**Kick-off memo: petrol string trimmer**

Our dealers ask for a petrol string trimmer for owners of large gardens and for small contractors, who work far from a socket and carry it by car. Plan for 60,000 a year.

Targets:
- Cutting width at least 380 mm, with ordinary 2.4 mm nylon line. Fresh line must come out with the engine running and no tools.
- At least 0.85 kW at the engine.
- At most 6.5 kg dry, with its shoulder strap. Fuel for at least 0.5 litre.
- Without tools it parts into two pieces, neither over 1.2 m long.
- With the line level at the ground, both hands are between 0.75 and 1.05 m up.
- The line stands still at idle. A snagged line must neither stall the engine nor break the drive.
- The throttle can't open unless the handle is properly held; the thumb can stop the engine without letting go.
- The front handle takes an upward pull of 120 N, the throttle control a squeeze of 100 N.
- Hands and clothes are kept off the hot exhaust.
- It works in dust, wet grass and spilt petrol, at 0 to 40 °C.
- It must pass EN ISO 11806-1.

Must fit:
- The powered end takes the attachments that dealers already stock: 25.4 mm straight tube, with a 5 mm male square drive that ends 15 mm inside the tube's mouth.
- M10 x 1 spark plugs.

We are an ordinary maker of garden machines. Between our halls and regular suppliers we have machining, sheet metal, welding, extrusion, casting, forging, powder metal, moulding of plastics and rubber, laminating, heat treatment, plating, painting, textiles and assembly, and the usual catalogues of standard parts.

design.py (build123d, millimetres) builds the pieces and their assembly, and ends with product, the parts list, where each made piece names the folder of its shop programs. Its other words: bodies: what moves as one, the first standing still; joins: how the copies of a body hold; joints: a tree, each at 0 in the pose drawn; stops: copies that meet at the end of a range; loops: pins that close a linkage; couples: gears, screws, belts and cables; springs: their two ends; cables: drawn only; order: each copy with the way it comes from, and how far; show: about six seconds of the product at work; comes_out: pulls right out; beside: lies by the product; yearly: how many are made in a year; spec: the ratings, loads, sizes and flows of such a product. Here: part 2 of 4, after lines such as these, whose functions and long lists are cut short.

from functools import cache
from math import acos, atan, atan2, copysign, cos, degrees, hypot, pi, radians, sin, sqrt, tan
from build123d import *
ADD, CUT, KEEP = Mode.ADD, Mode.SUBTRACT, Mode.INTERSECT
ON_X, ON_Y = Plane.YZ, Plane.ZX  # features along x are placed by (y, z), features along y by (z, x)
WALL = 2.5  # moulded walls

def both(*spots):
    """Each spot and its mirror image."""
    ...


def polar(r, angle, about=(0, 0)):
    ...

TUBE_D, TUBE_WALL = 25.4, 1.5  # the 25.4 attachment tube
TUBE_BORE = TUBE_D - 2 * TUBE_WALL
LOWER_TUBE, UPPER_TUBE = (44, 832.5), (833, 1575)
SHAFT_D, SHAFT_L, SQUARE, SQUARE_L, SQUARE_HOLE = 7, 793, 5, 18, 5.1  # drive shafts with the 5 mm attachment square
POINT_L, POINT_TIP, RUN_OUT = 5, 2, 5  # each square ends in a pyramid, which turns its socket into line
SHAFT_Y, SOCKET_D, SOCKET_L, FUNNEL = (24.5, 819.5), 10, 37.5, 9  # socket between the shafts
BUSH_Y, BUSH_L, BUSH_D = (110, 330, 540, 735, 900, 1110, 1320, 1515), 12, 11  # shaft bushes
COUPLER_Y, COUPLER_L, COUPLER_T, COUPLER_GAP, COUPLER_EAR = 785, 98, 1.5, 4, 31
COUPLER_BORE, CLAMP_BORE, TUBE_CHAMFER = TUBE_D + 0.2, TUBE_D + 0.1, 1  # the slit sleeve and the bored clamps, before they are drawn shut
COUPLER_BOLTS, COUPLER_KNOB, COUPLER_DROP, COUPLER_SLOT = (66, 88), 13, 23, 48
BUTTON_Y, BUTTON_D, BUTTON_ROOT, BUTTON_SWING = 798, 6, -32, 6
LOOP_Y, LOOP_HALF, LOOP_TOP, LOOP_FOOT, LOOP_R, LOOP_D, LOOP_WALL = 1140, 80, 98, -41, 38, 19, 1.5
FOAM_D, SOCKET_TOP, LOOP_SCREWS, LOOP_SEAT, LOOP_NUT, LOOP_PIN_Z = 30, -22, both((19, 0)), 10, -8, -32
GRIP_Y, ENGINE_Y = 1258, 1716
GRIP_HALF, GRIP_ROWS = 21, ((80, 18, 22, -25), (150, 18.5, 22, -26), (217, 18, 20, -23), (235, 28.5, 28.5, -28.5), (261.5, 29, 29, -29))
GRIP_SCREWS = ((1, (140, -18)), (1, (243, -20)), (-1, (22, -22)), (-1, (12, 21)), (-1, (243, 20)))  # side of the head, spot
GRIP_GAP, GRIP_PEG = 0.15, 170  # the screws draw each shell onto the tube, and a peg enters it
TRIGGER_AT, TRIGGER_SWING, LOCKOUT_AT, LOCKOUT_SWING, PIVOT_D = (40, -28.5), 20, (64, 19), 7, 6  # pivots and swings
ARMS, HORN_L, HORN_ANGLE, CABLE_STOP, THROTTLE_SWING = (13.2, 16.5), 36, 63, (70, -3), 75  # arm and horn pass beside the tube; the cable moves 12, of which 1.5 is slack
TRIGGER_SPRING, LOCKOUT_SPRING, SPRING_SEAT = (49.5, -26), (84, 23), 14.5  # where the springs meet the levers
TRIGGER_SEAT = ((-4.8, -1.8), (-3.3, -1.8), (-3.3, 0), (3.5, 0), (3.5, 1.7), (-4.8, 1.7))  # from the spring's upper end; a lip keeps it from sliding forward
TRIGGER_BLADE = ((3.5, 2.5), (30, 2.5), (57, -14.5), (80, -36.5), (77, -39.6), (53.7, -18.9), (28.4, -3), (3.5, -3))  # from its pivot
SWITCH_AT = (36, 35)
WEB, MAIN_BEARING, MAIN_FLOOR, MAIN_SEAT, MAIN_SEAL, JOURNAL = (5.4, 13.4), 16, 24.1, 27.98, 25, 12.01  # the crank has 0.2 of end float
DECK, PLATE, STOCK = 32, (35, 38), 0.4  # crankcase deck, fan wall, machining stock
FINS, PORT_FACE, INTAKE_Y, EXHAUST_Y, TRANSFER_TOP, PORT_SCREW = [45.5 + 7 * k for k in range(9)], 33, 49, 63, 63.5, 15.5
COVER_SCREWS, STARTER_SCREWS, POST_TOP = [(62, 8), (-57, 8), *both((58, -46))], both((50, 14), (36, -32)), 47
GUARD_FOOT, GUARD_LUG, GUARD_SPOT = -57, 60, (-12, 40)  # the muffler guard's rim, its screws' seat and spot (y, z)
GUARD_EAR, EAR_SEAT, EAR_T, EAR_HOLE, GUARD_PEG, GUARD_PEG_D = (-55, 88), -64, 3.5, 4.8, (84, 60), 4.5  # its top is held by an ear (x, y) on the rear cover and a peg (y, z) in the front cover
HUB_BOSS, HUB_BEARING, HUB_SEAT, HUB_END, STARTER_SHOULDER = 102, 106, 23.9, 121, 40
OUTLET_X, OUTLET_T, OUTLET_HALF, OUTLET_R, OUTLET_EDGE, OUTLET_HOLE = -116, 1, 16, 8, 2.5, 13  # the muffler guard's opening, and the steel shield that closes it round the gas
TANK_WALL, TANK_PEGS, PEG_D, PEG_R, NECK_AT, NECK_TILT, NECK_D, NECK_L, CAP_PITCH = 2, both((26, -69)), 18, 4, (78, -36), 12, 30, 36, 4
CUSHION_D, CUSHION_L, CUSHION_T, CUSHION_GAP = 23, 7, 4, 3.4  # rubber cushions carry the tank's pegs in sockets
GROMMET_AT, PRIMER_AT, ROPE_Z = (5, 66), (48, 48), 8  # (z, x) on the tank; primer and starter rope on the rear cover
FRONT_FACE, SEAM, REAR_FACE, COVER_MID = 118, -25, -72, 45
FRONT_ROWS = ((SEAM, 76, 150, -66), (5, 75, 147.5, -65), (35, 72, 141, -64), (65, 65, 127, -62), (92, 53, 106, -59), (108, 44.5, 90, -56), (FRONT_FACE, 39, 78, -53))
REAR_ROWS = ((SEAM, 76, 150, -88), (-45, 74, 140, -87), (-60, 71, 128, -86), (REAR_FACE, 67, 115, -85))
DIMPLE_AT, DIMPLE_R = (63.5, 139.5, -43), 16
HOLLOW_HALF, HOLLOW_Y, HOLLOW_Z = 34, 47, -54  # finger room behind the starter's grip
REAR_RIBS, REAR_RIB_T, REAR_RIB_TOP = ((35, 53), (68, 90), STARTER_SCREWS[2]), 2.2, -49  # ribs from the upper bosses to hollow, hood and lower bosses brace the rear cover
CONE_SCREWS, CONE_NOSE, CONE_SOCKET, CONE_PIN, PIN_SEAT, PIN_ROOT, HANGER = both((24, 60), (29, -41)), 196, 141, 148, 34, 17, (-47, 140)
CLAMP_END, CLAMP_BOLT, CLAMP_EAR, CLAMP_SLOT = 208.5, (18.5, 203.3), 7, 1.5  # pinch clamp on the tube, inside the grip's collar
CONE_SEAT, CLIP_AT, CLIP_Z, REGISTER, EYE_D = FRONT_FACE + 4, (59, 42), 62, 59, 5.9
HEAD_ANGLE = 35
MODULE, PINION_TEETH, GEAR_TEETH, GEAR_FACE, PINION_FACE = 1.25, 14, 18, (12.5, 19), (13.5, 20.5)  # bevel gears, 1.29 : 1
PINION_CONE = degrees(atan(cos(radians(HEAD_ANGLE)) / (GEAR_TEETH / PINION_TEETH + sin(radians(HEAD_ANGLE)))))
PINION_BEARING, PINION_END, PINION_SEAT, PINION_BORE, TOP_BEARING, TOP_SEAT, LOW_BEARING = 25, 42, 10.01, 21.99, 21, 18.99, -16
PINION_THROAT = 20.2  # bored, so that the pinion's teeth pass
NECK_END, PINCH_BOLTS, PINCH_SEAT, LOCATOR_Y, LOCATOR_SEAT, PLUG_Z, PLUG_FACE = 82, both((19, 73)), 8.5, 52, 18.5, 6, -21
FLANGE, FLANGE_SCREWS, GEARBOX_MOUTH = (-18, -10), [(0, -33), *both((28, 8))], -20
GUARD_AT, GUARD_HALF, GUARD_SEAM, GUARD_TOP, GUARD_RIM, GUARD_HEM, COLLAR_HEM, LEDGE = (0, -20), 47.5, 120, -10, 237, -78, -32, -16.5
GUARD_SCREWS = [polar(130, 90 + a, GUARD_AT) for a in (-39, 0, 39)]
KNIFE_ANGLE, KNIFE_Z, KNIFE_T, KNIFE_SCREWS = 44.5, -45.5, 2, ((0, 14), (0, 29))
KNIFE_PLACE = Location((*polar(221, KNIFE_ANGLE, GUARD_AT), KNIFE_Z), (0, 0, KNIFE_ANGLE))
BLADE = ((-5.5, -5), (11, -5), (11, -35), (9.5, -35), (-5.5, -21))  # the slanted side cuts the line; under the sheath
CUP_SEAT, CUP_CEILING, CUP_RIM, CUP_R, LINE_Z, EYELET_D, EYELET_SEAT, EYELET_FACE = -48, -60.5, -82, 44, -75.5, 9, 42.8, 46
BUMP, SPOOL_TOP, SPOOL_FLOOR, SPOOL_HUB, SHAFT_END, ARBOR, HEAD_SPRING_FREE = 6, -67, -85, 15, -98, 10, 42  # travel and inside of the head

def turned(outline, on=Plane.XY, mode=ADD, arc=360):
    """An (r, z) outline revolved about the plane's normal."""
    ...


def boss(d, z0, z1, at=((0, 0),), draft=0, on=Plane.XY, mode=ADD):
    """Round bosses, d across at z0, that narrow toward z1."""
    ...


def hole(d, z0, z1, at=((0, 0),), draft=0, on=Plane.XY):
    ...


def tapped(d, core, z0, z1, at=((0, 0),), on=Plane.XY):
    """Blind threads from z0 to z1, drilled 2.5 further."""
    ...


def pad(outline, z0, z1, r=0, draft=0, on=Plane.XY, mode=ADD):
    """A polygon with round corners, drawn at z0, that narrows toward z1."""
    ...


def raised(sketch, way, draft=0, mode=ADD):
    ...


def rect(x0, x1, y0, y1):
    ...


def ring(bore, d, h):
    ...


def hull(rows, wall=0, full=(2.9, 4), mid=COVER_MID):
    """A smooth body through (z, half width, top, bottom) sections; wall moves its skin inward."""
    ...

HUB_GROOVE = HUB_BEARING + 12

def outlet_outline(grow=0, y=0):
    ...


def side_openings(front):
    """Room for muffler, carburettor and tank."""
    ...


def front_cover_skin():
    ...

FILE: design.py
def make_front_cover():
    with BuildPart() as room:
        add(hull(FRONT_ROWS, WALL))
        split(bisect_by=Plane.XY.offset(FRONT_FACE - 3.5), keep=Keep.BOTTOM)
        hole(19, FRONT_FACE, POST_TOP, COVER_SCREWS, 1.5)
        pad(rect(CLIP_AT[0] - 10 - WALL, 90, 5 - WALL, 72 + WALL), FRONT_FACE, CLIP_Z - WALL, 9, 1.5, mode=CUT)
        hole(8.5, CLIP_Z, CLIP_Z - 11, [CLIP_AT], 1)
        hole(11, FRONT_FACE, FRONT_FACE - 17, CONE_SCREWS, 1)
    with BuildPart() as cover:
        add(front_cover_skin())
        add(room.part, mode=CUT)
        side_openings(True)
        pad(rect(40, 80, -60, -30), SEAM, POST_TOP, mode=CUT)
        pad(rect(-80, -40, -60, -30), SEAM, POST_TOP, mode=CUT)
        pad([(SEAM - 15, -27), (14, -23), (14, 23), (SEAM - 15, 27)], 120, 180, 9, 1, ON_Y, CUT)  # plug opening
        for y, half in ((71, 10), (81, 12), (91, 14)):  # front vents
            pad(rect(-half, half, y - 2.8, y + 2.8), 85, FRONT_FACE + 1, 2, 1, mode=CUT)
        hole(REGISTER + 0.2, FRONT_FACE - 4, FRONT_FACE, draft=0.5)
        hole(6.9, POST_TOP + 4, POST_TOP, COVER_SCREWS, 0.5)  # steel sleeves take the screws' load, and centre the clutch drum
        hole(4, FRONT_FACE - 17, FRONT_FACE, CONE_SCREWS, 0.5)
        hole(3.4, CLIP_Z - 11, CLIP_Z, [CLIP_AT])
        hole(GUARD_PEG_D, -70, GUARD_FOOT, [GUARD_PEG], on=ON_X)
        pad(rect(CLIP_AT[0] - 3.5, CLIP_AT[0] + 3.5, 22, 35), CLIP_Z - WALL, CLIP_Z, 3, mode=CUT)  # throttle cable and wires
    return cover.part


def starter_hollow(wall=0):
    pad(rect(-HOLLOW_HALF - wall, HOLLOW_HALF + wall, HOLLOW_Y - wall, 170), REAR_FACE, HOLLOW_Z + wall, 6 + wall, 2, mode=CUT)


def ear_scoop(wall=0):
    x, y = GUARD_EAR
    pad(rect(-90, x + 7 + wall, y - 8 - wall, y + 8 + wall), REAR_FACE, EAR_SEAT + wall, 4 + wall, 2, mode=CUT)


@cache
def rear_cover_skin():
    with BuildPart() as skin:
        add(hull(REAR_ROWS))
        starter_hollow()
        ear_scoop()
        boss(CUSHION_D + 5, REAR_FACE, REAR_FACE + 3 - CUSHION_L, TANK_PEGS, 2)
        with Locations(DIMPLE_AT):  # round recess on the shoulder, shallow enough to leave the mould
            Sphere(DIMPLE_R, mode=CUT)
    return skin.part


def make_rear_cover():
    with BuildPart() as room:
        add(hull(REAR_ROWS, WALL))
        split(bisect_by=Plane.XY.offset(REAR_FACE + 3))
        starter_hollow(WALL)
        ear_scoop(WALL)
        hole(8.5, EAR_SEAT, EAR_SEAT + 11, [GUARD_EAR], 1)
    with BuildPart() as ribs:
        for root, end in zip(both(STARTER_SCREWS[0]) * len(REAR_RIBS), both(*REAR_RIBS)):
            run = Vector(end) - Vector(root)
            pad(rect(0, run.length, -REAR_RIB_T / 2, REAR_RIB_T / 2), REAR_FACE + 3, REAR_RIB_TOP, draft=0.6, on=Plane(root, run, (0, 0, 1)))
        add(rear_cover_skin(), mode=KEEP)
    with BuildPart() as cover:
        add(rear_cover_skin())
        add(room.part, mode=CUT)
        side_openings(False)
        add(ribs.part)
        boss(11.5, REAR_FACE, -POST_TOP, STARTER_SCREWS, 1)
        for y in range(54, 110, 11):  # cooling air leaves here
            pad(rect(-30, 30, y - 3, y + 3), HOLLOW_Z + WALL, HOLLOW_Z, 2.5, mode=CUT)
        hole(81, REAR_FACE, REAR_FACE + 3)
        hole(CUSHION_D, REAR_FACE + 3, REAR_FACE + 3 - CUSHION_L, TANK_PEGS, 1)
        hole(14, REAR_FACE, REAR_FACE + 3, [PRIMER_AT])
        hole(6.2, -POST_TOP, REAR_FACE, STARTER_SCREWS, 0.6)
        hole(3.5, EAR_SEAT + 11, EAR_SEAT, [GUARD_EAR], 0.55)
    return cover.part


def muffler_dome(wall=0):
    with BuildPart() as dome:
        for x, low, top, rear, front, r in ((GUARD_FOOT + wall, -26.5, 107, -67, 73, 14), (-96 + wall / 2, -24, 103, -65, 54, 16), (-118 + wall, -14, 84, -58, 32, 16)):
            with BuildSketch(ON_X.offset(x)) as section:
                Polygon(*rect(low + wall, top - wall, rear + wall, front - 1.2 * wall), align=None)
                fillet(section.vertices(), r - wall)
        loft(ruled=True)
    return dome.part


GUARD_SPOTS = [GUARD_SPOT, (GUARD_SPOT[0], -GUARD_SPOT[1])]


@cache
def muffler_guard_skin():
    with BuildPart() as skin:
        add(muffler_dome())
        for y in range(0, 72, 10):  # ribs on the outer face
            pad(rect(y - 1.8, y + 1.8, -46, 33), -116, -121, 1.5, 4, ON_X)
        hole(12.5, -122, -GUARD_LUG - 3, GUARD_SPOTS, 1, ON_X)
    return skin.part


def make_muffler_guard():
    with BuildPart() as guard:
        add(muffler_guard_skin())
        add(muffler_dome(WALL), mode=CUT)
        add(hull(REAR_ROWS[:0:-1] + FRONT_ROWS, -0.6), mode=CUT)  # its rim follows the covers
        with BuildPart() as wells:
            boss(17, -118, -GUARD_LUG, GUARD_SPOTS, 1, ON_X)
            hole(12.5, -122, -GUARD_LUG - 3, GUARD_SPOTS, 1, ON_X)
            boss(GUARD_PEG_D + 1.8, -82, GUARD_FOOT - 2.5, [GUARD_PEG], 3, ON_X)  # the taper seats in the cover's hole
            chamfer(wells.faces().sort_by(Axis.X)[-1].edges(), 1)
            with BuildPart(mode=KEEP):
                add(muffler_dome())
                pad(rect(-30, 10, -60, 60), -80, -GUARD_LUG, on=ON_X)
        hole(5.5, -GUARD_LUG - 3, -GUARD_LUG, GUARD_SPOTS, on=ON_X)
        pad([(-23, -7), (5.5, -5.5), (5.5, 5.5), (-23, 7)], EAR_SEAT, EAR_SEAT - EAR_T, 3, 2, Plane(GUARD_EAR, z_dir=(0, 0, 1)))
        hole(EAR_HOLE, EAR_SEAT - EAR_T, EAR_SEAT, [GUARD_EAR])
        for y0, y1, z0, z1 in ((87, 92, -48, 26), (95, 100, -52, -28), (95, 100, -22, 30)):  # top vents
            pad(rect(y0, y1, z0, z1), -92, -122, 1.5, 1, ON_X, CUT)
        for y in (14, 42, 70):  # front vents
            pad(rect(y - 9, y + 9, 41, 48), -92, -122, 2, 1, ON_X, CUT)
        for y in (15, 25, 35):  # hot air leaves between the ribs
            pad(rect(y - 3, y + 3, -24, 24), -115, -119, 2, 1, ON_X, CUT)
        pad(rect(EXHAUST_Y - 20.5, EXHAUST_Y + 21.5, -20.5, 20.5), -116.5, -113, 12.5, 1, ON_X)  # frame round the outlet shield
        for x in (-112, -122):  # the mould's halves meet on the shield
            pad(outlet_outline(0, EXHAUST_Y), x, OUTLET_X + OUTLET_T / 2, OUTLET_R, 1, ON_X, CUT)
        pad(outlet_outline(OUTLET_EDGE, EXHAUST_Y), OUTLET_X, OUTLET_X + OUTLET_T, OUTLET_R + OUTLET_EDGE, on=ON_X, mode=CUT)
    return guard.part


def cable_clip_skin():
    with BuildPart() as skin:
        pad([(-6, -22), (6, -22), (8, 0), (5.5, 27), (-5.5, 27), (-8, 0)], 0, 13, 3, 3)
    return skin.part


def make_cable_clip():
    """Its origin is on the cover's seat, under the screw."""
    with BuildPart() as clip:
        add(cable_clip_skin())
        pad(rect(-7.5, -4.5, -9, 5), 0, 44, 1, 1)  # guide finger
        for y0, y1 in ((-23, -5), (5, 24)):  # room for the conduit's end and the wires
            pad(rect(-3.5, 3.5, y0, y1), 0, 10, draft=2, mode=CUT)
        hole(4.8, 0, 13, draft=0.6)
    return clip.part


CONE_ROWS = ((FRONT_FACE, 37, 64, -49), (140, 34.5, 55, -41), (165, 30, 40, -33), (CONE_NOSE, 25, 25, -25))


def cone_groove(grow=0):
    with Locations(Location((0, 70, FRONT_FACE + 6), (30, 0, 0))):
        Cone(13 + grow, 0.5 + grow, 66, align=(Align.CENTER, Align.CENTER, Align.MIN), mode=CUT)


@cache
def clutch_housing_skin():
    with BuildPart() as skin:
        add(hull(CONE_ROWS, full=(2.8, 2.8), mid=0))
        for x, y in CONE_SCREWS[:2]:  # screw towers
            pad(rect(x - 9.5, x + 9.5, y - 22, y + 10.5), FRONT_FACE, 141, 8.5, 4)
        boss(17, FRONT_FACE, CONE_SEAT, CONE_SCREWS[2:], 2)
        cone_groove()
        pad(rect(-2.2, 2.2, HANGER[0] - 8, -30), FRONT_FACE, HANGER[1] + 9, 1, 1)  # the strap's eye
        pad(rect(-PIN_SEAT - 0.1, PIN_SEAT + 0.1, -5.5, 5.5), CONE_PIN - 10, CONE_PIN + 5, 1, 0.6)
        hole(12, CONE_NOSE, CONE_SEAT, CONE_SCREWS, 1)
        boss(31.4, CONE_NOSE, CLAMP_END, draft=0.6)  # the clamp's band, ears and slit
        pad(rect(-CLAMP_EAR - 0.06, CLAMP_EAR + 0.06, 11, CLAMP_BOLT[0] + 5), CONE_NOSE, CLAMP_END, 0.5, 0.52)
        pad(rect(-1.3, 1.3, 0, 25), CLAMP_END, CONE_NOSE, draft=0.6, mode=CUT)
        hole(CLAMP_BORE - 0.2, CLAMP_END, HUB_END, draft=0.51)
    return skin.part


@cache
def clutch_housing_moulding():
    with BuildPart() as room:
        add(hull(CONE_ROWS, 3, full=(2.8, 2.8), mid=0))
        split(bisect_by=Plane.XY.offset(CONE_NOSE - 4), keep=Keep.BOTTOM)
        cone_groove(3)
        for x, y in CONE_SCREWS[:2]:
            pad(rect(x - 6.5, x + 6.5, y - 19, y - 3), FRONT_FACE, 138, 3, 4.5)
        hole(16.4, CONE_NOSE, FRONT_FACE, CONE_SCREWS, 1)
        hole(32.8, CONE_NOSE, FRONT_FACE, draft=0.6)
        for angle in (0, 30, 90, 150):  # inner ribs
            pad(rect(-66, 66, -1.6, 1.6), CONE_NOSE, FRONT_FACE, draft=0.5, on=Plane.XY.rotated((0, 0, angle)), mode=CUT)
    with BuildPart() as housing:
        add(clutch_housing_skin())
        add(room.part, mode=CUT)
        boss(31.1, FRONT_FACE, HUB_BOSS, draft=1)
        for angle in (90, 30, 150):  # the ribs' ends centre it in the cover
            pad(rect(-REGISTER / 2, REGISTER / 2, -0.9, 0.9), FRONT_FACE, FRONT_FACE - 3, on=Plane.XY.rotated((0, 0, angle)))
        hole(HUB_SEAT - 0.3, HUB_BOSS, HUB_GROOVE, draft=0.6)
        hole(21, HUB_GROOVE, HUB_END)
        hole(5.2, FRONT_FACE, CONE_SEAT, CONE_SCREWS)
    return housing.part


def make_clutch_housing():
    with BuildPart() as housing:
        add(clutch_housing_moulding())
        hole(EYE_D, -3, 3, [HANGER], on=ON_X)
        hole(3.3, -40, 40, [(0, CONE_PIN)], on=ON_X)  # the screws cut their thread in the socket's wall and the tube
        for side in (1, -1):
            hole(4.4, side * 40, side * PIN_ROOT, [(0, CONE_PIN)], on=ON_X)
        hole(HUB_SEAT, HUB_BOSS, HUB_GROOVE)  # seat of two 6901 bearings
        hole(25.2, HUB_BEARING - 1.3, HUB_BEARING)  # DIN 472 groove
        hole(CLAMP_BORE, CONE_SOCKET, CLAMP_END)
        pad(rect(-20, 20, 0, 30), CONE_NOSE, CONE_NOSE + CLAMP_SLOT, mode=CUT)  # frees the band's upper half
        hole(5.5, -10, 10, [CLAMP_BOLT], on=ON_X)
    return housing.part


# Tubes, shafts and coupler: along y, each from its lower end
def tube(span):
    with BuildPart() as part:
        boss(TUBE_D, 0, span[1] - span[0], on=ON_Y)
        hole(TUBE_BORE, 0, span[1] - span[0], on=ON_Y)
    return part.part


def make_lower_tube():
    with BuildPart() as part:
        add(tube(LOWER_TUBE))
        chamfer(part.edges().filter_by(GeomType.CIRCLE).group_by(Axis.Y)[-1].sort_by(SortBy.RADIUS)[-1], TUBE_CHAMFER)  # leads it into the coupler
        hole(5.2, 0, TUBE_D, [(0, LOCATOR_Y - LOWER_TUBE[0])])
        hole(BUTTON_D + 0.3, 0, TUBE_D, [(0, BUTTON_Y - LOWER_TUBE[0])])
    return part.part

def make_upper_tube():
    with BuildPart() as part:
        add(tube(UPPER_TUBE))
        hole(3.3, -TUBE_D, TUBE_D, [(ENGINE_Y - CONE_PIN - UPPER_TUBE[0], 0)], on=ON_X)
        hole(5.2, -TUBE_D, TUBE_D, [(GRIP_Y + GRIP_PEG - UPPER_TUBE[0], 0)], on=ON_X)
    return part.part


def square(across):
    return rect(-across / 2, across / 2, -across / 2, across / 2)


def make_drive_shaft():
    with BuildPart() as shaft:
        boss(SHAFT_D, 0, SHAFT_L / 2, on=ON_Y)
        for angle in range(0, 360, 90):
            side, flat = Plane.XY.rotated((0, angle, 0)), SQUARE / 2
            pad([(POINT_TIP / 2, 0), (flat, POINT_L), (flat, SQUARE_L), (SHAFT_D, SQUARE_L), (SHAFT_D, 0)], -SHAFT_D, SHAFT_D, on=side, mode=CUT)
            hole(2 * RUN_OUT, -SHAFT_D, SHAFT_D, [(flat + RUN_OUT, SQUARE_L)], on=side)
        mirror(about=ON_Y.offset(SHAFT_L / 2))
    return shaft.part


def make_shaft_socket():
    """Crimped on the upper shaft; the lower one slides in through the funnel."""
    with BuildPart() as socket:
        boss(SOCKET_D, 0, SOCKET_L)
        hole(FUNNEL, 0, FUNNEL / 2 - 1, draft=45)
        pad(square(SQUARE_HOLE), 0, SOCKET_L, mode=CUT)
    return socket.part


def make_shaft_bush():
    return ring(SHAFT_D + 0.08, BUSH_D, BUSH_L)


def make_bush_carrier():
    with BuildPart() as carrier:
        r, out = BUSH_D / 2 - 0.1, TUBE_BORE / 2 + 0.3
        turned([(r, 0), (7.4, 0), (7.6, 4), (9.2, 4), (9.4, 0), (out - 0.8, 0), (out, 2), (out, BUSH_L), (9.4, BUSH_L), (9.2, 8), (7.6, 8), (7.4, BUSH_L), (r, BUSH_L)])
    return carrier.part


COUPLER_FACE, COUPLER_FLAT = COUPLER_GAP / 2 + COUPLER_T, 1.6  # a flat lies between the sleeve and each ear's bend
EAR_BEND = (COUPLER_FACE + COUPLER_T, -sqrt((COUPLER_BORE / 2 + 2 * COUPLER_T) ** 2 + COUPLER_FLAT ** 2 - (COUPLER_FACE + COUPLER_T) ** 2))  # its centre
COUPLER_TURN = degrees(atan2(EAR_BEND[0], -EAR_BEND[1]) + atan2(COUPLER_FLAT, COUPLER_BORE / 2 + 2 * COUPLER_T))  # where the sleeve ends, from the bottom

def make_coupler():
    r, t = COUPLER_BORE / 2, COUPLER_T
    with BuildPart() as coupler:
        with BuildSketch(Plane.XZ):
            with BuildLine():
                for radius, bend in ((r, 2 * t), (r + t, t)):
                    RadiusArc((0, radius), polar(radius, COUPLER_TURN - 90), radius)
                    Line(polar(radius, COUPLER_TURN - 90), polar(bend, COUPLER_TURN + 90, EAR_BEND))
                    RadiusArc(polar(bend, COUPLER_TURN + 90, EAR_BEND), polar(bend, 180, EAR_BEND), -bend)
                Polyline(polar(2 * t, 180, EAR_BEND), (COUPLER_GAP / 2, -COUPLER_EAR), (COUPLER_FACE, -COUPLER_EAR), polar(t, 180, EAR_BEND))
                Line((0, r), (0, r + t))
            make_face()
            mirror(about=Plane.YZ)
        extrude(amount=-COUPLER_L)
        pad(rect(COUPLER_SLOT - 2, COUPLER_SLOT + 2, -COUPLER_EAR, 0), -20, 0, on=ON_X, mode=CUT)  # parts the two clamps
        hole(BUTTON_D + 0.5, 0, 20, [(0, BUTTON_Y - COUPLER_Y)])
        hole(5.5, -5, 5, [(y, -COUPLER_DROP) for y in COUPLER_BOLTS], on=ON_X)
        hole(6.6, 0, 5, [(COUPLER_KNOB, -COUPLER_DROP)], on=ON_X)
        hole(8.75, 0, -5, [(COUPLER_KNOB, -COUPLER_DROP)], on=ON_X)  # for an M6 clinch nut
    return coupler.part


KNOB_RIM, KNOB_BOLT_Z = 26, 32


def knob_lobes(r, top):
    with BuildPart() as lobes:
        with BuildSketch(Plane.XY.offset(KNOB_RIM)) as outline:
            Circle(r)
            with PolarLocations(23, 5):
                Circle(29 - r, mode=CUT)
            fillet(outline.vertices(), r - 16.5)
        with BuildSketch(Plane.XY.offset(top)):
            add(outline.sketch_local.face().scale(0.95, about=(0, 0, 0)))
        loft(ruled=True)
    return lobes.part


def make_coupler_knob():
    """Moulded over an M6 hexagon bolt; z = 0 bears on the coupler."""
    with BuildPart() as knob:
        add(knob_lobes(20.5, 40))
        add(knob_lobes(18, 37.5), mode=CUT)
        turned([(0, 0), (4.8, 0), (5.3, 25), (8, 27), (8.4, 38), (0, 38)])
        add(Pos(0, 0, KNOB_BOLT_Z) * hex_bolt(6, 45), mode=CUT)
    return knob.part


# Loop handle
def loop_path(foot):
    with BuildLine(Plane.XZ) as path:
        FilletPolyline((-LOOP_HALF, foot), (-LOOP_HALF, LOOP_TOP), (LOOP_HALF, LOOP_TOP), (LOOP_HALF, foot), radius=LOOP_R)
    return path.line


def loop_sweep(d, bore, foot):
    path = loop_path(foot)
    with BuildPart() as part:
        with BuildSketch(Plane.XY.offset(foot)):
            with Locations((-LOOP_HALF, 0)):
                Circle(d / 2)
                Circle(bore / 2, mode=CUT)
        sweep(path=path)
    return part.part


def make_loop_tube():
    with BuildPart() as part:
        add(loop_sweep(LOOP_D, LOOP_D - 2 * LOOP_WALL, LOOP_FOOT))
        hole(3.5, 0, LOOP_D, [(LOOP_PIN_Z, x) for x in (LOOP_HALF, -LOOP_HALF)], on=ON_Y)
    return part.part


def bridge_form(wall=0):
    """The handle's foot piece down to its lowest edge, or with wall its inside."""
    rows = [(0, 23, 21, 1), (16, 23, 19.5, 1), (31, 21.5, 10, 1.4), (44, 18, -7, 1.6), (57, 15, -21, 1.3), (69, 13.2, -26.5, 1), (LOOP_HALF, 12.6, -27, 1)]  # x, half width, top, slope
    with BuildPart() as form:
        for x, half, top, slope in [(-x, *rest) for x, *rest in rows[:0:-1]] + rows:
            foot, crest = half - wall + 0.5, half - wall - 1.5
            with BuildSketch(ON_X.offset(x)) as section:
                Polygon((-foot, LOOP_FOOT - 3 - wall), (foot, LOOP_FOOT - 3 - wall), (crest, top - wall * slope), (-crest, top - wall * slope), align=None)
                fillet(section.vertices().group_by(Axis.Y)[-1], 6.5 - wall)
        loft()
        split(bisect_by=Plane.XY.offset(LOOP_FOOT - 3))
    return form.part


@cache
def handle_bridge_skin():
    sockets = both((LOOP_HALF, 0))
    with BuildPart() as skin:
        add(bridge_form())
        boss(27.6, LOOP_FOOT - 3, SOCKET_TOP, sockets, 1.5)
        hole(LOOP_D + 0.5, SOCKET_TOP, LOOP_FOOT, sockets, 0.55)
        hole(10, 24, LOOP_SEAT, LOOP_SCREWS, 1)
    return skin.part


@cache
def handle_bridge_moulding():
    with BuildPart() as room:
        add(bridge_form(3.2))
        hole(27, SOCKET_TOP, LOOP_FOOT - 3, both((LOOP_HALF, 0)), 1)
        hole(14, 22, 1, LOOP_SCREWS, 1)
        pad([(-65, -45), (65, -45), (52, -36), (28, 1), (-28, 1), (-52, -36)], -30, 30, on=Plane.XZ)
    with BuildPart() as bridge:
        add(handle_bridge_skin())
        add(room.part, mode=CUT)
        hole(TUBE_D, -30, 30, on=ON_Y)
        hole(5.8, 0, LOOP_SEAT, LOOP_SCREWS, 0.8)
    return bridge.part


def make_handle_bridge():
    with BuildPart() as bridge:
        add(handle_bridge_moulding())
        hole(3.5, 0, 20, [(LOOP_PIN_Z, x) for x in (LOOP_HALF, -LOOP_HALF)], on=ON_Y)
    return bridge.part


def make_handle_saddle():
    with BuildPart() as saddle:
        pad(rect(-26, 26, -24, 24), -1, -17, 8, 2)
        with BuildSketch(Plane.XZ):
            Circle(TUBE_D / 2 + 3.5)
            Rectangle(54, 10)
        extrude(amount=25, both=True, mode=KEEP)
        boss(13, -1, LOOP_NUT, LOOP_SCREWS, 2)
        hole(TUBE_D, -30, 30, on=ON_Y)
        hole(5.8, LOOP_NUT, 0, LOOP_SCREWS, 0.8)
        hole(13.2, -20, LOOP_NUT, LOOP_SCREWS, 1)
    return saddle.part


# Grip
@cache
def grip_form(wall=0):
    """The right half's outside, or with wall its inside."""
    with BuildPart() as form:
        for x, end, top, low in ((0, 0, 0, 0), (12 - wall / 2, 0.5, 0.4, 0.4), (GRIP_HALF - wall, 5, 10, 7)):  # switch box
            with BuildSketch(ON_X.offset(x)) as side:
                y0, y1, z1, z0 = end, 88 - end, SWITCH_AT[1] - top, low - 47
                Polygon((y0, -17), (y0 + 34, z0), (y1 - 22, z0), (y1, -22), (y1, z1 - 12), (y1 - 10, z1 - 1), (52, z1), (20, z1), (y0, z1 - 8), align=None)
                offset(amount=-wall, kind=Kind.INTERSECTION)
        loft(ruled=True)
        for y, half, top, low in GRIP_ROWS:  # handle and collar
            with BuildSketch(Plane.XZ.offset(-y - (wall if y == GRIP_ROWS[-1][0] else 0.3 * wall))):
                with Locations((0, (top + low) / 2)):
                    Ellipse(half - wall, (top - low) / 2 - wall + 0.01)
        loft(ruled=True)
        split(bisect_by=Plane.YZ)
    return form.part


def blade(k, swing=0):
    """Corner k of the trigger's blade, in the grip."""
    y, z = TRIGGER_BLADE[k]
    return Vector(polar(hypot(y, z), degrees(atan2(z, y)) + swing, TRIGGER_AT))


@cache
def grip_skin(side):
    with BuildPart() as skin:
        add(grip_form())
        with BuildPart(mode=CUT):  # sunk side panel
            pad([(146, -4), (160, 6), (208, 6), (214, -12), (152, -12)], 25, 10, 2, 2, ON_X)
            add(grip_form(0.6), mode=CUT)
        hole(8, 30, 4, [spot for head, spot in GRIP_SCREWS if head == side], 1, ON_X)
    return skin.part


def grip_shell(side):
    """Both shells are drawn as the right one."""
    heads, bosses = ([spot for head, spot in GRIP_SCREWS if head == s] for s in (side, -side))
    pivots, seat = [TRIGGER_AT, LOCKOUT_AT], [(TRIGGER_SPRING[0] + y, z - SPRING_SEAT) for y, z in TRIGGER_SEAT]
    stop = [blade(1, TRIGGER_SWING) + (blade(2, TRIGGER_SWING) - blade(1, TRIGGER_SWING)) * part for part in (0.8, 0.92)]
    with BuildPart() as room:
        add(grip_form(WALL))
        pad(rect(76, 139, 15, 27.3), 0, 5.4, draft=1, on=ON_X)  # the lockout's slot; its upper end is the stop
        pad([blade(6), blade(5), (106, -30), (106, -19), (68, -19)], 0, 5.4, draft=1, on=ON_X)  # the trigger's slot; its floor is the stop
        hole(11.5, 30, 0, heads, 1, ON_X)
        hole(7.6, 30, 0, bosses, 0.52, ON_X)
        hole(8.5, 20, ARMS[1] + 0.2, pivots, 1, ON_X)
        hole(PIVOT_D, ARMS[1] + 0.2, TUBE_D / 2, pivots, 0.6, ON_X)
        boss(2.4, TUBE_D / 2, ARMS[1], pivots, 1, ON_X)
        pad(rect(LOCKOUT_SPRING[0] - 3.5, LOCKOUT_SPRING[0] + 3.5, SPRING_SEAT + 0.2, SPRING_SEAT - 2.8), 20, 0, draft=0.6, on=ON_X, mode=CUT)  # seat of the lockout's spring
        if side > 0:  # seat of the trigger's spring and the stop at full throttle
            pad(seat, 0, 20, draft=-0.6, on=ON_X, mode=CUT)
            pad([*stop, (stop[1].X, -10), (stop[0].X, -10)], 0, 20, draft=-0.55, on=ON_X, mode=CUT)
        else:  # the throttle cable's sheath ends at this fork
            for way in (1, -1):
                pad(rect(CABLE_STOP[0] - 1.5, CABLE_STOP[0] + 1.5, CABLE_STOP[1] + way, CABLE_STOP[1] + 5 * way), 20, 8, draft=0.6, on=ON_X, mode=CUT)
        for y in (120, GRIP_PEG, 218):  # ribs that grip the tube
            pad(rect(y - 1.3, y + 1.3, -7, 7), 20, 0, draft=1, on=ON_X, mode=CUT)
    with BuildPart() as shell:
        add(grip_skin(side))
        add(room.part, mode=CUT)
        hole(TUBE_D, -1, 270, on=ON_Y)
        boss(5.1, 16.5, 10.7, [(GRIP_PEG, 0)], 1, ON_X)
        pad(rect(SWITCH_AT[0] - 8.7, SWITCH_AT[0] + 8.7, 28, 40), 0, 6.6, draft=1, on=ON_X, mode=CUT)
        pad(rect(250, 266, -32, -22), 0, 4.1, 3, 1, ON_X, CUT)  # the conduit is pinched here
        hole(3.9, 0, 4, heads, 1, ON_X)
        with BuildPart(mode=CUT):  # pilot holes, down to the wall
            boss(2.9, 0, 20, bosses, 0.5, ON_X)
            add(grip_form(WALL), mode=KEEP)
        split(bisect_by=ON_X.offset(GRIP_GAP))
        if side > 0:
            pad(seat, GRIP_GAP, -3, on=ON_X)
    return shell.part


def make_right_grip():
    return grip_shell(1)


def make_left_grip():
    return mirror(grip_shell(-1), Plane.YZ)


LOCKOUT_ARM = ((2.5, -44.7), (1.2, -36), (2.8, -3.4), (-2.8, -3.4), (-5.5, -36), (-3, -44.7))  # its foot stands 0.3 over the trigger's tooth
ON_HORN = Plane((0, 0, 0), (0, *polar(1, HORN_ANGLE)), (1, 0, 0))


def lever_hub(d):
    """Half of a hub that turns on the shells' stubs."""
    boss(d, 0, ARMS[1], draft=0.52, on=ON_X)
    hole(PIVOT_D + 0.25, ARMS[1], 0, draft=0.52, on=ON_X)


def make_trigger():
    """About its pivot."""
    spring, seat = (a - b for a, b in zip(TRIGGER_SPRING, TRIGGER_AT))
    with BuildPart() as trigger:
        pad(TRIGGER_BLADE, 0, 5, 1.5, 1, ON_X)
        lever_hub(11)
        mirror(about=Plane.YZ)
        for y0, reach in ((4, ARMS[0] - 0.8), (24, ARMS[1])):  # the lockout stands on this tooth
            pad(rect(y0, 28.8, -2.9, seat), 0, reach, 0.5, 0.52, ON_X)
        pad(rect(3.5, 9, -3, 3), 0, -ARMS[1], draft=0.52, on=ON_HORN)
        pad(rect(3.5, HORN_L + 3, -2.8, 2.8), -ARMS[0], -ARMS[1], 2, 1, ON_HORN)  # horn for the cable
        hole(2.2, -ARMS[1], -ARMS[0], [(HORN_L, 0)], 1, ON_HORN)
        boss(3.8, seat - 1, seat + 2, [(0, spring)], 10)
    return trigger.part


def make_lockout():
    """About its pivot; pressed, its heel lands on the tube."""
    spring, seat = (a - b for a, b in zip(LOCKOUT_SPRING, LOCKOUT_AT))
    with BuildPart() as lockout:
        pad([(1, 3.7), (4, 1), (7, seat), (26, seat), (68, 7.5), (70.5, 2.65), (74.5, 2.65), (72, 12.2), (26, 8.4), (1, 8)], 0, 5, 1, 1, ON_X)
        lever_hub(10)
        mirror(about=Plane.YZ)
        pad(LOCKOUT_ARM, *ARMS, 0.5, 1, ON_X)  # arm that blocks the trigger
        boss(4, seat + 1, seat - 2, [(0, spring)], 10)
    return lockout.part


STRAP_W, STRAP_T, STRAP_HEADING, RING_L = 38, 1.5, -40, 14
SLIDER_AT, SLIDER_HEADING = (156, -210), -54
WEAVE = [(*polar(s, SLIDER_HEADING, SLIDER_AT), z, 0) for s, z in ((-45, -4.5), (-24, -4.5), (-12, -4.4), (-6.5, -1), (0, 2.4), (6.5, -1), (12, -4.4), (24, -4.5), (45, -4.5))]
STRAP_PATH = [(*polar(2, STRAP_HEADING), -1.2, 0), (*polar(14, STRAP_HEADING), -3, 0), (44, -56, -4.5, 0), *WEAVE, (230, -308, -4.5, 0), (294, -374, -2, 8), (376, -438, 4, 28), (437, -452, 11, 55), (463, -410, 14, 90),
              (447, -350, 11, 130), (390, -298, 3, 160), (274, -211, -4, 180), (148, -119, -2.5, 180), (46, -38, -0.5, 180), (*polar(14, STRAP_HEADING), 0.6, 180), (*polar(2, STRAP_HEADING), 1.2, 180)]


def make_strap():
    middle = Edge.make_spline([station[:3] for station in STRAP_PATH])
    runs = [middle.param_at_point(station[:3]) for station in STRAP_PATH]
    frames = [Location(station[:3], (0, 0, degrees(atan2((middle % run).Y, (middle % run).X)))) * Rot(station[3], 0, 0) for station, run in zip(STRAP_PATH, runs)]
    rails = [Edge.make_spline([(frame * Pos(0, u, v)).position for frame in frames], parameters=runs) for u, v in rect(-STRAP_W / 2, STRAP_W / 2, -STRAP_T / 2, STRAP_T / 2)]
    sides = [Face.make_surface_from_curves(rails[k - 1], rails[k]) for k in range(4)]
    ends = [Face(Wire.make_polygon([rail @ end for rail in rails])) for end in (0, 1)]
    bar = Plane((0, 0, 0), (0, 0, 1), (*polar(1, STRAP_HEADING + 90), 0))
    with BuildPart() as strap:
        add(Solid(Shell(sides + ends)).fix())
        boss(6.6, -STRAP_W / 2 - 0.4, STRAP_W / 2 + 0.4, on=bar)  # sewn round the ring
        hole(3, -STRAP_W, STRAP_W, on=bar)
    return strap.part


def make_strap_slider():
    with BuildPart() as slider:
        pad(rect(-15, 15, -23.5, 23.5), 0, 4, 4, 2)
        for x in (-6.5, 6.5):
            pad(rect(x - 4, x + 4, -20, 20), 4, 0, 1.5, 2, mode=CUT)
    return slider.part


# Gearbox
ON_TUBE = Plane.XY.rotated((HEAD_ANGLE, 0, 0))  # y along the tube
ON_NECK = Plane((0, 0, 0), (1, 0, 0), ON_TUBE.y_dir)


def flange_pad(grow, z0, z1, draft=0, mode=ADD):
    with BuildSketch(Plane.XY.offset(z0)) as outline:
        Polygon(*[FLANGE_SCREWS[k] for k in (0, 1)], (0, 12), FLANGE_SCREWS[2], align=None)
        offset(amount=11 + grow)
    raised(outline.sketch, (0, 0, z1 - z0), draft, mode)


@cache
def gearbox_core(prints=3):
    """The sand core, which leaves 1 of stock in the seats."""
    with BuildPart() as core:
        turned([(0, GEARBOX_MOUTH - prints), (12.9, GEARBOX_MOUTH - prints), (12.9, -6), (15.2, -3.5), (12.9, 20), (8.4, 20.5), (8.4, TOP_BEARING + 5.2), (0, TOP_BEARING + 5.2)])
        turned([(0, NECK_END + prints), (TUBE_D / 2 - 1, NECK_END + prints), (TUBE_D / 2 - 1, LOWER_TUBE[0] + 1), (9.9, LOWER_TUBE[0] + 1), (9.9, PINION_BEARING - 1.5), (11, PINION_BEARING - 3), (10.2, 11), (0, 11)], ON_NECK)
    return core.part


@cache
def gearbox_casting():
    lugs = Plane((0, 0, 0), ON_TUBE.y_dir, (1, 0, 0))
    with BuildPart() as casting:
        flange_pad(0, FLANGE[0] - 2, FLANGE[1])
        pad([(-41, FLANGE[0] - STOCK), (0, FLANGE[0] - 1.1), (41, FLANGE[0] - STOCK), (41, FLANGE[1] - 0.7), (0, FLANGE[1]), (-41, FLANGE[1] - 0.7)], -50, 50, on=Plane.XZ, mode=KEEP)
        turned([(0, GEARBOX_MOUTH - 2), (18, GEARBOX_MOUTH - STOCK), (18, FLANGE[0]), (20, FLANGE[0]), (20, FLANGE[1]), (15.5, 29), (14, 30.6), (0, 32)])
        turned([(0, 12), (12, 12), (16, 22), (16.5, NECK_END - 0.5), (0, NECK_END + 1.5)], ON_NECK)
        turned([(0, 12), (5.5, 12), (5.5, LOCATOR_SEAT + STOCK), (0, LOCATOR_SEAT + 0.8)], Plane(ON_TUBE.from_local_coords((0, LOCATOR_Y)), (1, 0, 0), ON_TUBE.z_dir))
        for side in (1, -1):
            pad(rect(66, NECK_END - 1, -9.5, 9.5), 0, side * 25, 3, 1.5, lugs)
            pad(rect(20, LOCATOR_Y, 13.5, LOCATOR_SEAT - 0.2), 0, side * 2, draft=3, on=lugs)  # rib along the neck
            pad(rect(LOCATOR_Y - 3, NECK_END + 2, -1.4, 1.4), side * 26, side * 5, draft=1.5, on=lugs, mode=CUT)  # clamp slit
        boss(16, -10, PLUG_FACE, [(0, PLUG_Z)], 3, ON_X)
        hole(6.4, PLUG_FACE, -10, [(0, PLUG_Z)], 2, ON_X)
        add(gearbox_core(), mode=CUT)
    return casting.part


def make_gear_housing():
    with BuildPart() as housing:
        add(gearbox_casting())
        turned([(0, GEARBOX_MOUTH), (18, GEARBOX_MOUTH), (18, FLANGE[0]), (46, FLANGE[0]), (46, -25), (0, -25)], mode=CUT)  # mouth and flange are milled flat
        hole(TOP_SEAT, TOP_BEARING - 2, TOP_BEARING + 6.3)  # seat of a 626 bearing, M7
        hole(MAIN_SEAT, GEARBOX_MOUTH, LOW_BEARING + 8)  # seat of a 6001 bearing
        hole(29.4, LOW_BEARING - 1.3, LOW_BEARING)  # DIN 472 groove
        hole(CLAMP_BORE, LOWER_TUBE[0], NECK_END + 2, on=ON_NECK)
        hole(PINION_THROAT, PINION_BEARING - 2.5, PINION_BEARING, on=ON_NECK)
        hole(PINION_BORE, PINION_BEARING, NECK_END, on=ON_NECK)  # seat of two 6900 bearings
        hole(23, PINION_BEARING + 12, PINION_BEARING + 13.1, on=ON_NECK)  # DIN 472 groove
        hole(5, *FLANGE, FLANGE_SCREWS)
        hole(10.5, PINCH_SEAT, 20, PINCH_BOLTS, on=ON_TUBE)
        hole(5.5, 0, PINCH_SEAT, PINCH_BOLTS, on=ON_TUBE)
        hole(5, -12, 0, PINCH_BOLTS, on=ON_TUBE)
        hole(12, LOCATOR_SEAT, 22, [(0, LOCATOR_Y)], on=ON_TUBE)
        hole(5, 0, LOCATOR_SEAT, [(0, LOCATOR_Y)], on=ON_TUBE)
        hole(8, PLUG_FACE, -5, [(0, PLUG_Z)], on=ON_X)
    return housing.part

def bevel_teeth(teeth, cone, face, rim):
    """Straight bevel teeth about z with the apex at the origin and a tooth toward +x; 20 degree involutes on the back cone."""
    cone, pitch = radians(cone), MODULE * teeth / 2
    length, back = pitch / sin(cone), pitch / cos(cone)
    base = back * cos(radians(20))

    def involute(r):
        a = acos(min(base / r, 1))
        return tan(a) - a

    def point(height, tooth, flank):
        r = back + height * MODULE
        half = ((pi * MODULE / 2 - 0.06) / (2 * back) + involute(back) - involute(r)) / cos(cone)
        return polar(face[1] * tan(cone + atan(height * MODULE / length)), 360 * tooth / teeth + flank * degrees(half))

    with BuildPart() as gear:
        with BuildSketch(Plane.XY.offset(face[1])) as large:
            with BuildLine():
                for k in range(teeth):
                    ThreePointArc(*[point(h, k, -1) for h in (-0.9, 0, 1)])
                    Line(point(1, k, -1), point(1, k, 1))
                    ThreePointArc(*[point(h, k, 1) for h in (1, 0, -0.9)])
                    Polyline(point(-0.9, k, 1), point(-1.25, k, 1), point(-1.25, k + 1, -1), point(-0.9, k + 1, -1))
            make_face()
        with BuildSketch(Plane.XY.offset(face[0])):
            add(large.sketch_local.face().scale(face[0] / face[1], about=(0, 0, 0)))
        loft(ruled=True)
        boss(2 * rim, *face, mode=KEEP)
    return gear.part


def pinion_moulding(stock=0):
    with BuildPart() as pinion:
        add(bevel_teeth(PINION_TEETH, PINION_CONE, PINION_FACE, 9.9))
        turned([(0, PINION_FACE[1]), (6.9, PINION_FACE[1]), (6.7, PINION_BEARING), (PINION_SEAT / 2 + 3 * stock, PINION_BEARING), (PINION_SEAT / 2 + stock, PINION_END), (0, PINION_END)])
        pad(square(SQUARE_HOLE), PINION_BEARING - 2, PINION_END, mode=CUT)
        hole(4, 0, PINION_END)
    return pinion.part


def make_bevel_pinion():
    return pinion_moulding()


def make_bevel_gear():
    with BuildPart() as gear:
        add(bevel_teeth(GEAR_TEETH, 90 - HEAD_ANGLE - PINION_CONE, GEAR_FACE, 12.4))
        boss(10.4, GEAR_FACE[1], TOP_BEARING)
        with BuildSketch(Plane.XY.offset(GEAR_FACE[0])):  # bore with a driving flat
            Circle(4.03)
            with Locations((0, 5.03)):
                Rectangle(10, 4, mode=CUT)
        extrude(amount=10, mode=CUT)
    return gear.part


UPPER_STEPS = [(2.6, TOP_BEARING + 6), (3.003, TOP_BEARING + 5.6), (3.003, TOP_BEARING), (4, TOP_BEARING), (4, GEAR_FACE[0]), (5.5, GEAR_FACE[0]), (5.5, -5), (7.5, -5), (7.5, LOW_BEARING + 8)]
LOWER_STEPS = [(4.5, SHAFT_END), (ARBOR / 2 - 0.05, SHAFT_END + 0.5), (ARBOR / 2 - 0.05, CUP_CEILING), (JOURNAL / 2, CUP_CEILING), (JOURNAL / 2, LOW_BEARING + 8), (7.5, LOW_BEARING + 8)]

def make_output_shaft():
    with BuildPart() as shaft:
        turned([(0, TOP_BEARING + 6), *UPPER_STEPS, *LOWER_STEPS[-2::-1], (0, SHAFT_END)])
        turned(rect(5.75, 7, LOW_BEARING - 1.1, LOW_BEARING), mode=CUT)  # DIN 471 groove
        pad(rect(-5, 5, 3, 6), GEAR_FACE[0], TOP_BEARING, mode=CUT)  # flat for the gear
        pad(rect(-5, 5, ARBOR / 2, 7), CUP_CEILING, CUP_SEAT, mode=CUT)  # flats for the cup
        pad(rect(-5, 5, -7, -ARBOR / 2), CUP_CEILING, CUP_SEAT, mode=CUT)
        tapped(6, 5, SHAFT_END, SHAFT_END + 14)
    return shaft.part


# Guard
def wedge(half, inset=0, middle=0):
    """Outline of a slice from the guard's centre, half degrees to each side, with its sides moved in."""
    apex = polar(inset / sin(radians(half)), 90 + middle, GUARD_AT)
    return [apex, *[polar(330, 90 + middle + a, apex) for a in (-half, 0, half)]]


def sector(r0, r1, half, z0, z1, draft=0, inset=0, mode=ADD, middle=0):
    """Part of a ring about the guard's centre, drawn at z0."""
    with BuildPart() as part:
        pad(wedge(half, inset, middle), z0, z1, draft=draft)
        boss(2 * r1, z0, z1, [GUARD_AT], draft, mode=KEEP)
        hole(2 * r0, z1, z0, [GUARD_AT], draft)
    add(part.part, mode=mode)


def guard_ring(outline, half=60, mode=ADD):
    turned(outline, Plane((*GUARD_AT, 0), (*polar(1, 90 - half), 0), (0, 0, 1)), mode, 2 * half)


@cache
def inner_guard_skin():
    with BuildPart() as skin:
        flange_pad(5, COLLAR_HEM, GUARD_TOP, 2)
        sector(30, GUARD_SEAM + 0.3, GUARD_HALF, COLLAR_HEM, GUARD_TOP, 2)
        sector(100, 140, GUARD_HALF - 3, COLLAR_HEM, GUARD_TOP - WALL, 1)  # ledge under the outer guard
        flange_pad(0.5, GUARD_TOP, FLANGE[0], 2, CUT)
        for middle in (-29, 29):  # sunk panels
            sector(56, GUARD_SEAM - 7, 15, GUARD_TOP, GUARD_TOP - 2.5, 15, mode=CUT, middle=middle)
    return skin.part


def make_inner_guard():
    with BuildPart() as room:
        sector(30, 150, GUARD_HALF, COLLAR_HEM, GUARD_TOP - 4.5, 2, 3)
        sector(42, 160, 60, COLLAR_HEM, -25)
        sector(GUARD_SEAM - 3, 160, 60, GUARD_TOP, LEDGE, 2, mode=CUT)
        for angle, side in ((0, 7), (0, -7), (35.5, 0), (-35.5, 0)):  # ribs carry the outer guard
            pad(rect(side - 1.6, side + 1.6, 35, 145), GUARD_TOP, COLLAR_HEM + 2, draft=1, on=Plane((*GUARD_AT, 0), (*polar(1, angle), 0), (0, 0, 1)), mode=CUT)
        flange_pad(5, GUARD_TOP, COLLAR_HEM, 1, CUT)
        flange_pad(1.5, COLLAR_HEM, FLANGE[0] - 3.5, 2)
    with BuildPart() as guard:
        add(inner_guard_skin())
        add(room.part, mode=CUT)
        hole(37, FLANGE[0] - 4, FLANGE[0])
        hole(5.5, FLANGE[0] - 4, FLANGE[0], FLANGE_SCREWS)
        hole(4.7, LEDGE, GUARD_TOP, GUARD_SCREWS, 1)
    return guard.part


def knife_spots():
    return [tuple((KNIFE_PLACE * Pos(*spot)).position)[:2] for spot in KNIFE_SCREWS]


@cache
def outer_guard_skin():
    top = [(GUARD_SEAM + 0.4, GUARD_TOP), (145, GUARD_TOP), (149, -13.5), (GUARD_RIM - 3, -39), (GUARD_RIM, -42)]
    with BuildPart() as skin:
        guard_ring([(GUARD_SEAM - 0.3, GUARD_HEM), *top, (GUARD_RIM + 1.5, GUARD_HEM)])
        for half, rise in ((41, 0.9), (22, 1.8)):  # stepped crown
            guard_ring([(146, -14), (146, -12.7 + rise), (GUARD_RIM - 4, -38.7 + rise), (GUARD_RIM - 4, -40)], half)
        pad(wedge(GUARD_HALF, -1.5), GUARD_HEM, 0, draft=1.5, mode=KEEP)
        boss(11, GUARD_TOP, GUARD_TOP + 4, GUARD_SCREWS, 3)
        boss(9, GUARD_TOP, GUARD_TOP + 15, GUARD_SCREWS, 1.5)
        hole(10.5, -25, KNIFE_Z + WALL, knife_spots(), 1)
    return skin.part


def make_outer_guard():
    with BuildPart() as room:
        guard_ring([(110, GUARD_HEM), (110, GUARD_TOP - WALL), (144, GUARD_TOP - WALL), (148, -16), (GUARD_RIM - 4.2, -41.3), (GUARD_RIM - WALL, -43), (GUARD_RIM - 1, GUARD_HEM)])
        pad(wedge(GUARD_HALF, WALL - 1.5), GUARD_HEM, 0, draft=1.5, mode=KEEP)
        guard_ring([(110, GUARD_HEM), (110, -25), (141, -25), (143, -40), (148, -40), (150, -27), (GUARD_RIM - 6, -52), (GUARD_RIM - 4, GUARD_HEM)])  # lower edge of the end walls
        hole(15, -25, KNIFE_Z, knife_spots(), 1)
    with BuildPart() as guard:
        add(outer_guard_skin())
        add(room.part, mode=CUT)
        hole(3.5, GUARD_TOP - 3, GUARD_TOP + 15, GUARD_SCREWS, 0.5)
        hole(4.5, KNIFE_Z, KNIFE_Z + WALL, knife_spots())
    return guard.part


KNIFE_R, KNIFE_L, KNIFE_BEVEL = 3, 36, 25


def make_line_knife():
    """Its top face lies on z = 0; the blade hangs at y = 0 to its thickness."""
    bend, (x0, _), (x1, _) = KNIFE_R + KNIFE_T, *BLADE[:2]
    with BuildPart() as knife:
        pad(rect(x0, x1, bend, KNIFE_L), -KNIFE_T, 0)
        fillet(knife.edges().filter_by(Axis.Z).group_by(Axis.Y)[-1], 6)
        turned(rect(KNIFE_R, bend, x0, x1), Plane((0, bend, -bend), (0, 0, 1), (1, 0, 0)), arc=90)
        pad(BLADE, 0, -KNIFE_T, on=Plane.XZ)
        hole(4.5, -KNIFE_T, 0, KNIFE_SCREWS)
        tip, heel = (Vector(x, 0, z) for x, z in BLADE[3:])
        edge = Plane(tip, (tip - heel).cross(Vector(0, 1, 0)), tip - heel)
        reach = KNIFE_T / tan(radians(KNIFE_BEVEL))
        pad([(0, -0.3), (reach, -KNIFE_T - 0.3), (0, -KNIFE_T - 0.3)], 5, -26, on=edge, mode=CUT)
    return knife.part


SHEATH_MOUTH = -7


def sheath_skin():
    with BuildPart() as skin:
        pad(rect(-12, 12.8, -1.7, KNIFE_T + 1.7), SHEATH_MOUTH, -37.5, 1, 0.6)
        pad([(-9.5, SHEATH_MOUTH), (-7.7, -22), (8.2, -37.5), (14, -37.5), (14, SHEATH_MOUTH)], 3, -5, on=Plane.XZ, mode=KEEP)
    return skin.part


def make_knife_sheath():
    with BuildPart() as pocket:
        pad(rect(-12, 11.35, -0.29, KNIFE_T + 0.29), SHEATH_MOUTH, -36, draft=0.52)
        pad([(-8, SHEATH_MOUTH), (-6.2, -21.3), (8.8, -36), (14, -36), (14, SHEATH_MOUTH)], 3, -5, on=Plane.XZ, mode=KEEP)
        for y0, y1 in ((-1, 0.25), (KNIFE_T - 0.25, KNIFE_T + 1)):  # ribs pinch the blade
            pad(rect(3, 5, y0, y1), -36, SHEATH_MOUTH - 2, draft=0.52, mode=CUT)
    with BuildPart() as sheath:
        add(sheath_skin())
        add(pocket.part, mode=CUT)
    return sheath.part


# Head
LOWER_STOPS, UPPER_STOPS, SPOOL_TURN = (90, 270), (120, 300), 19.2  # the feed's escapement
KNOB_BOLT = (14, 5, 12)  # across the flats, head height, length
KNOB_CAP_D, KNOB_CAP_T, KNOB_CAP_Z = 26.5, 1, SHAFT_END - KNOB_BOLT[1] - BUMP - 0.5  # it keeps the bolt in the knob
ANCHORS = both((18.5, 0))  # each line's inner end is pushed down through one of these holes
DRIVER = 16  # across the flats


def make_cup_driver():
    """Moulded into the cup; the shaft's two flats drive it."""
    with BuildPart() as driver:
        with BuildSketch():
            Polygon(*hexagon(DRIVER), align=None)
            with BuildSketch(mode=CUT):
                Circle(JOURNAL / 2 + 0.07)
                Rectangle(14, ARBOR + 0.15, mode=KEEP)
        extrude(amount=CUP_SEAT - CUP_CEILING - WALL)
    return driver.part


def cup_windows():
    """The mould reaches the lower stops through these."""
    with BuildPart() as windows:
        for angle in LOWER_STOPS:
            pad(rect(36.2, CUP_R - 2.3, -3.5, 3.5), CUP_CEILING + WALL + 4, SPOOL_TOP + 1.5, 0, 1.5, Plane.XY.rotated((0, 0, angle)))
    return windows.part


@cache
def cup_moulding():
    top = CUP_CEILING + WALL
    with BuildPart() as cup:
        turned([(0, CUP_CEILING), (CUP_R - 2.9, CUP_CEILING), (CUP_R - WALL, CUP_RIM), (CUP_R, CUP_RIM), (CUP_R - 0.6, top + 2), (CUP_R - 1.6, top + 3), (CUP_R - 3, top + 3), (CUP_R - 3.6, top),
                (20, top), (19.5, -36), (17.6, -36), (17.2, top), (12.3, top), (12, CUP_SEAT), (0, CUP_SEAT)])
        with BuildPart():  # ribs
            for angle in range(15, 360, 30):
                pad(rect(19, 37, -1.1, 1.1), top, top + 14, draft=1, on=Plane.XY.rotated((0, 0, angle)))
            turned([(0, top), (36, top), (19, top + 13), (0, top + 13)], mode=KEEP)
        for side in (1, -1):  # eyelet seats with a pocket for the flange, carried down to the rim
            pad(rect(side * (CUP_R - 2.6), side * (EYELET_FACE + 0.05), -8.8, 8.8), CUP_RIM, LINE_Z + 9, 1, 0.6)
            pad(rect(side * 38, side * (EYELET_SEAT + 0.1), -6.4, 6.4), CUP_RIM, LINE_Z + 6.5, draft=0.52, mode=CUT)
        for angle in LOWER_STOPS:
            pad(rect(37, CUP_R - 2, -2.5, 2.5), SPOOL_TOP + 1.5, SPOOL_TOP - 5, draft=1, on=Plane.XY.rotated((0, 0, angle)))
        add(cup_windows(), mode=CUT)
        for angle in UPPER_STOPS:
            pad(rect(37, CUP_R - 2, -2.5, 2.5), CUP_CEILING, CUP_CEILING - 4, draft=1, on=Plane.XY.rotated((0, 0, angle)))
        pad(hexagon(DRIVER), top, CUP_SEAT, mode=CUT)
        hole(12.4, CUP_CEILING, top)
    return cup.part


def make_head_cup():
    with BuildPart() as cup:
        add(cup_moulding())
        for side in (1, -1):
            hole(EYELET_D, side * 38, side * 50, [(0, LINE_Z)], on=ON_X)
    return cup.part


EYELET_OUTLINE = [(1.75, -0.3), (2.8, -1.4), (5.6, -1.4), (6, -1), (6, 0), (EYELET_D / 2 + 0.04, 0), (EYELET_D / 2 + 0.04, 3.9), (4.1, 4.4), (3, 4.4), (1.75, 3)]  # its flange lies inside the cup


def make_eyelet():
    with BuildPart() as eyelet:
        turned(EYELET_OUTLINE)
    return eyelet.part


def spool_anchors():
    with BuildPart() as pins:
        boss(3.3, SPOOL_FLOOR, SPOOL_TOP, ANCHORS, 0.6)
    return pins.part
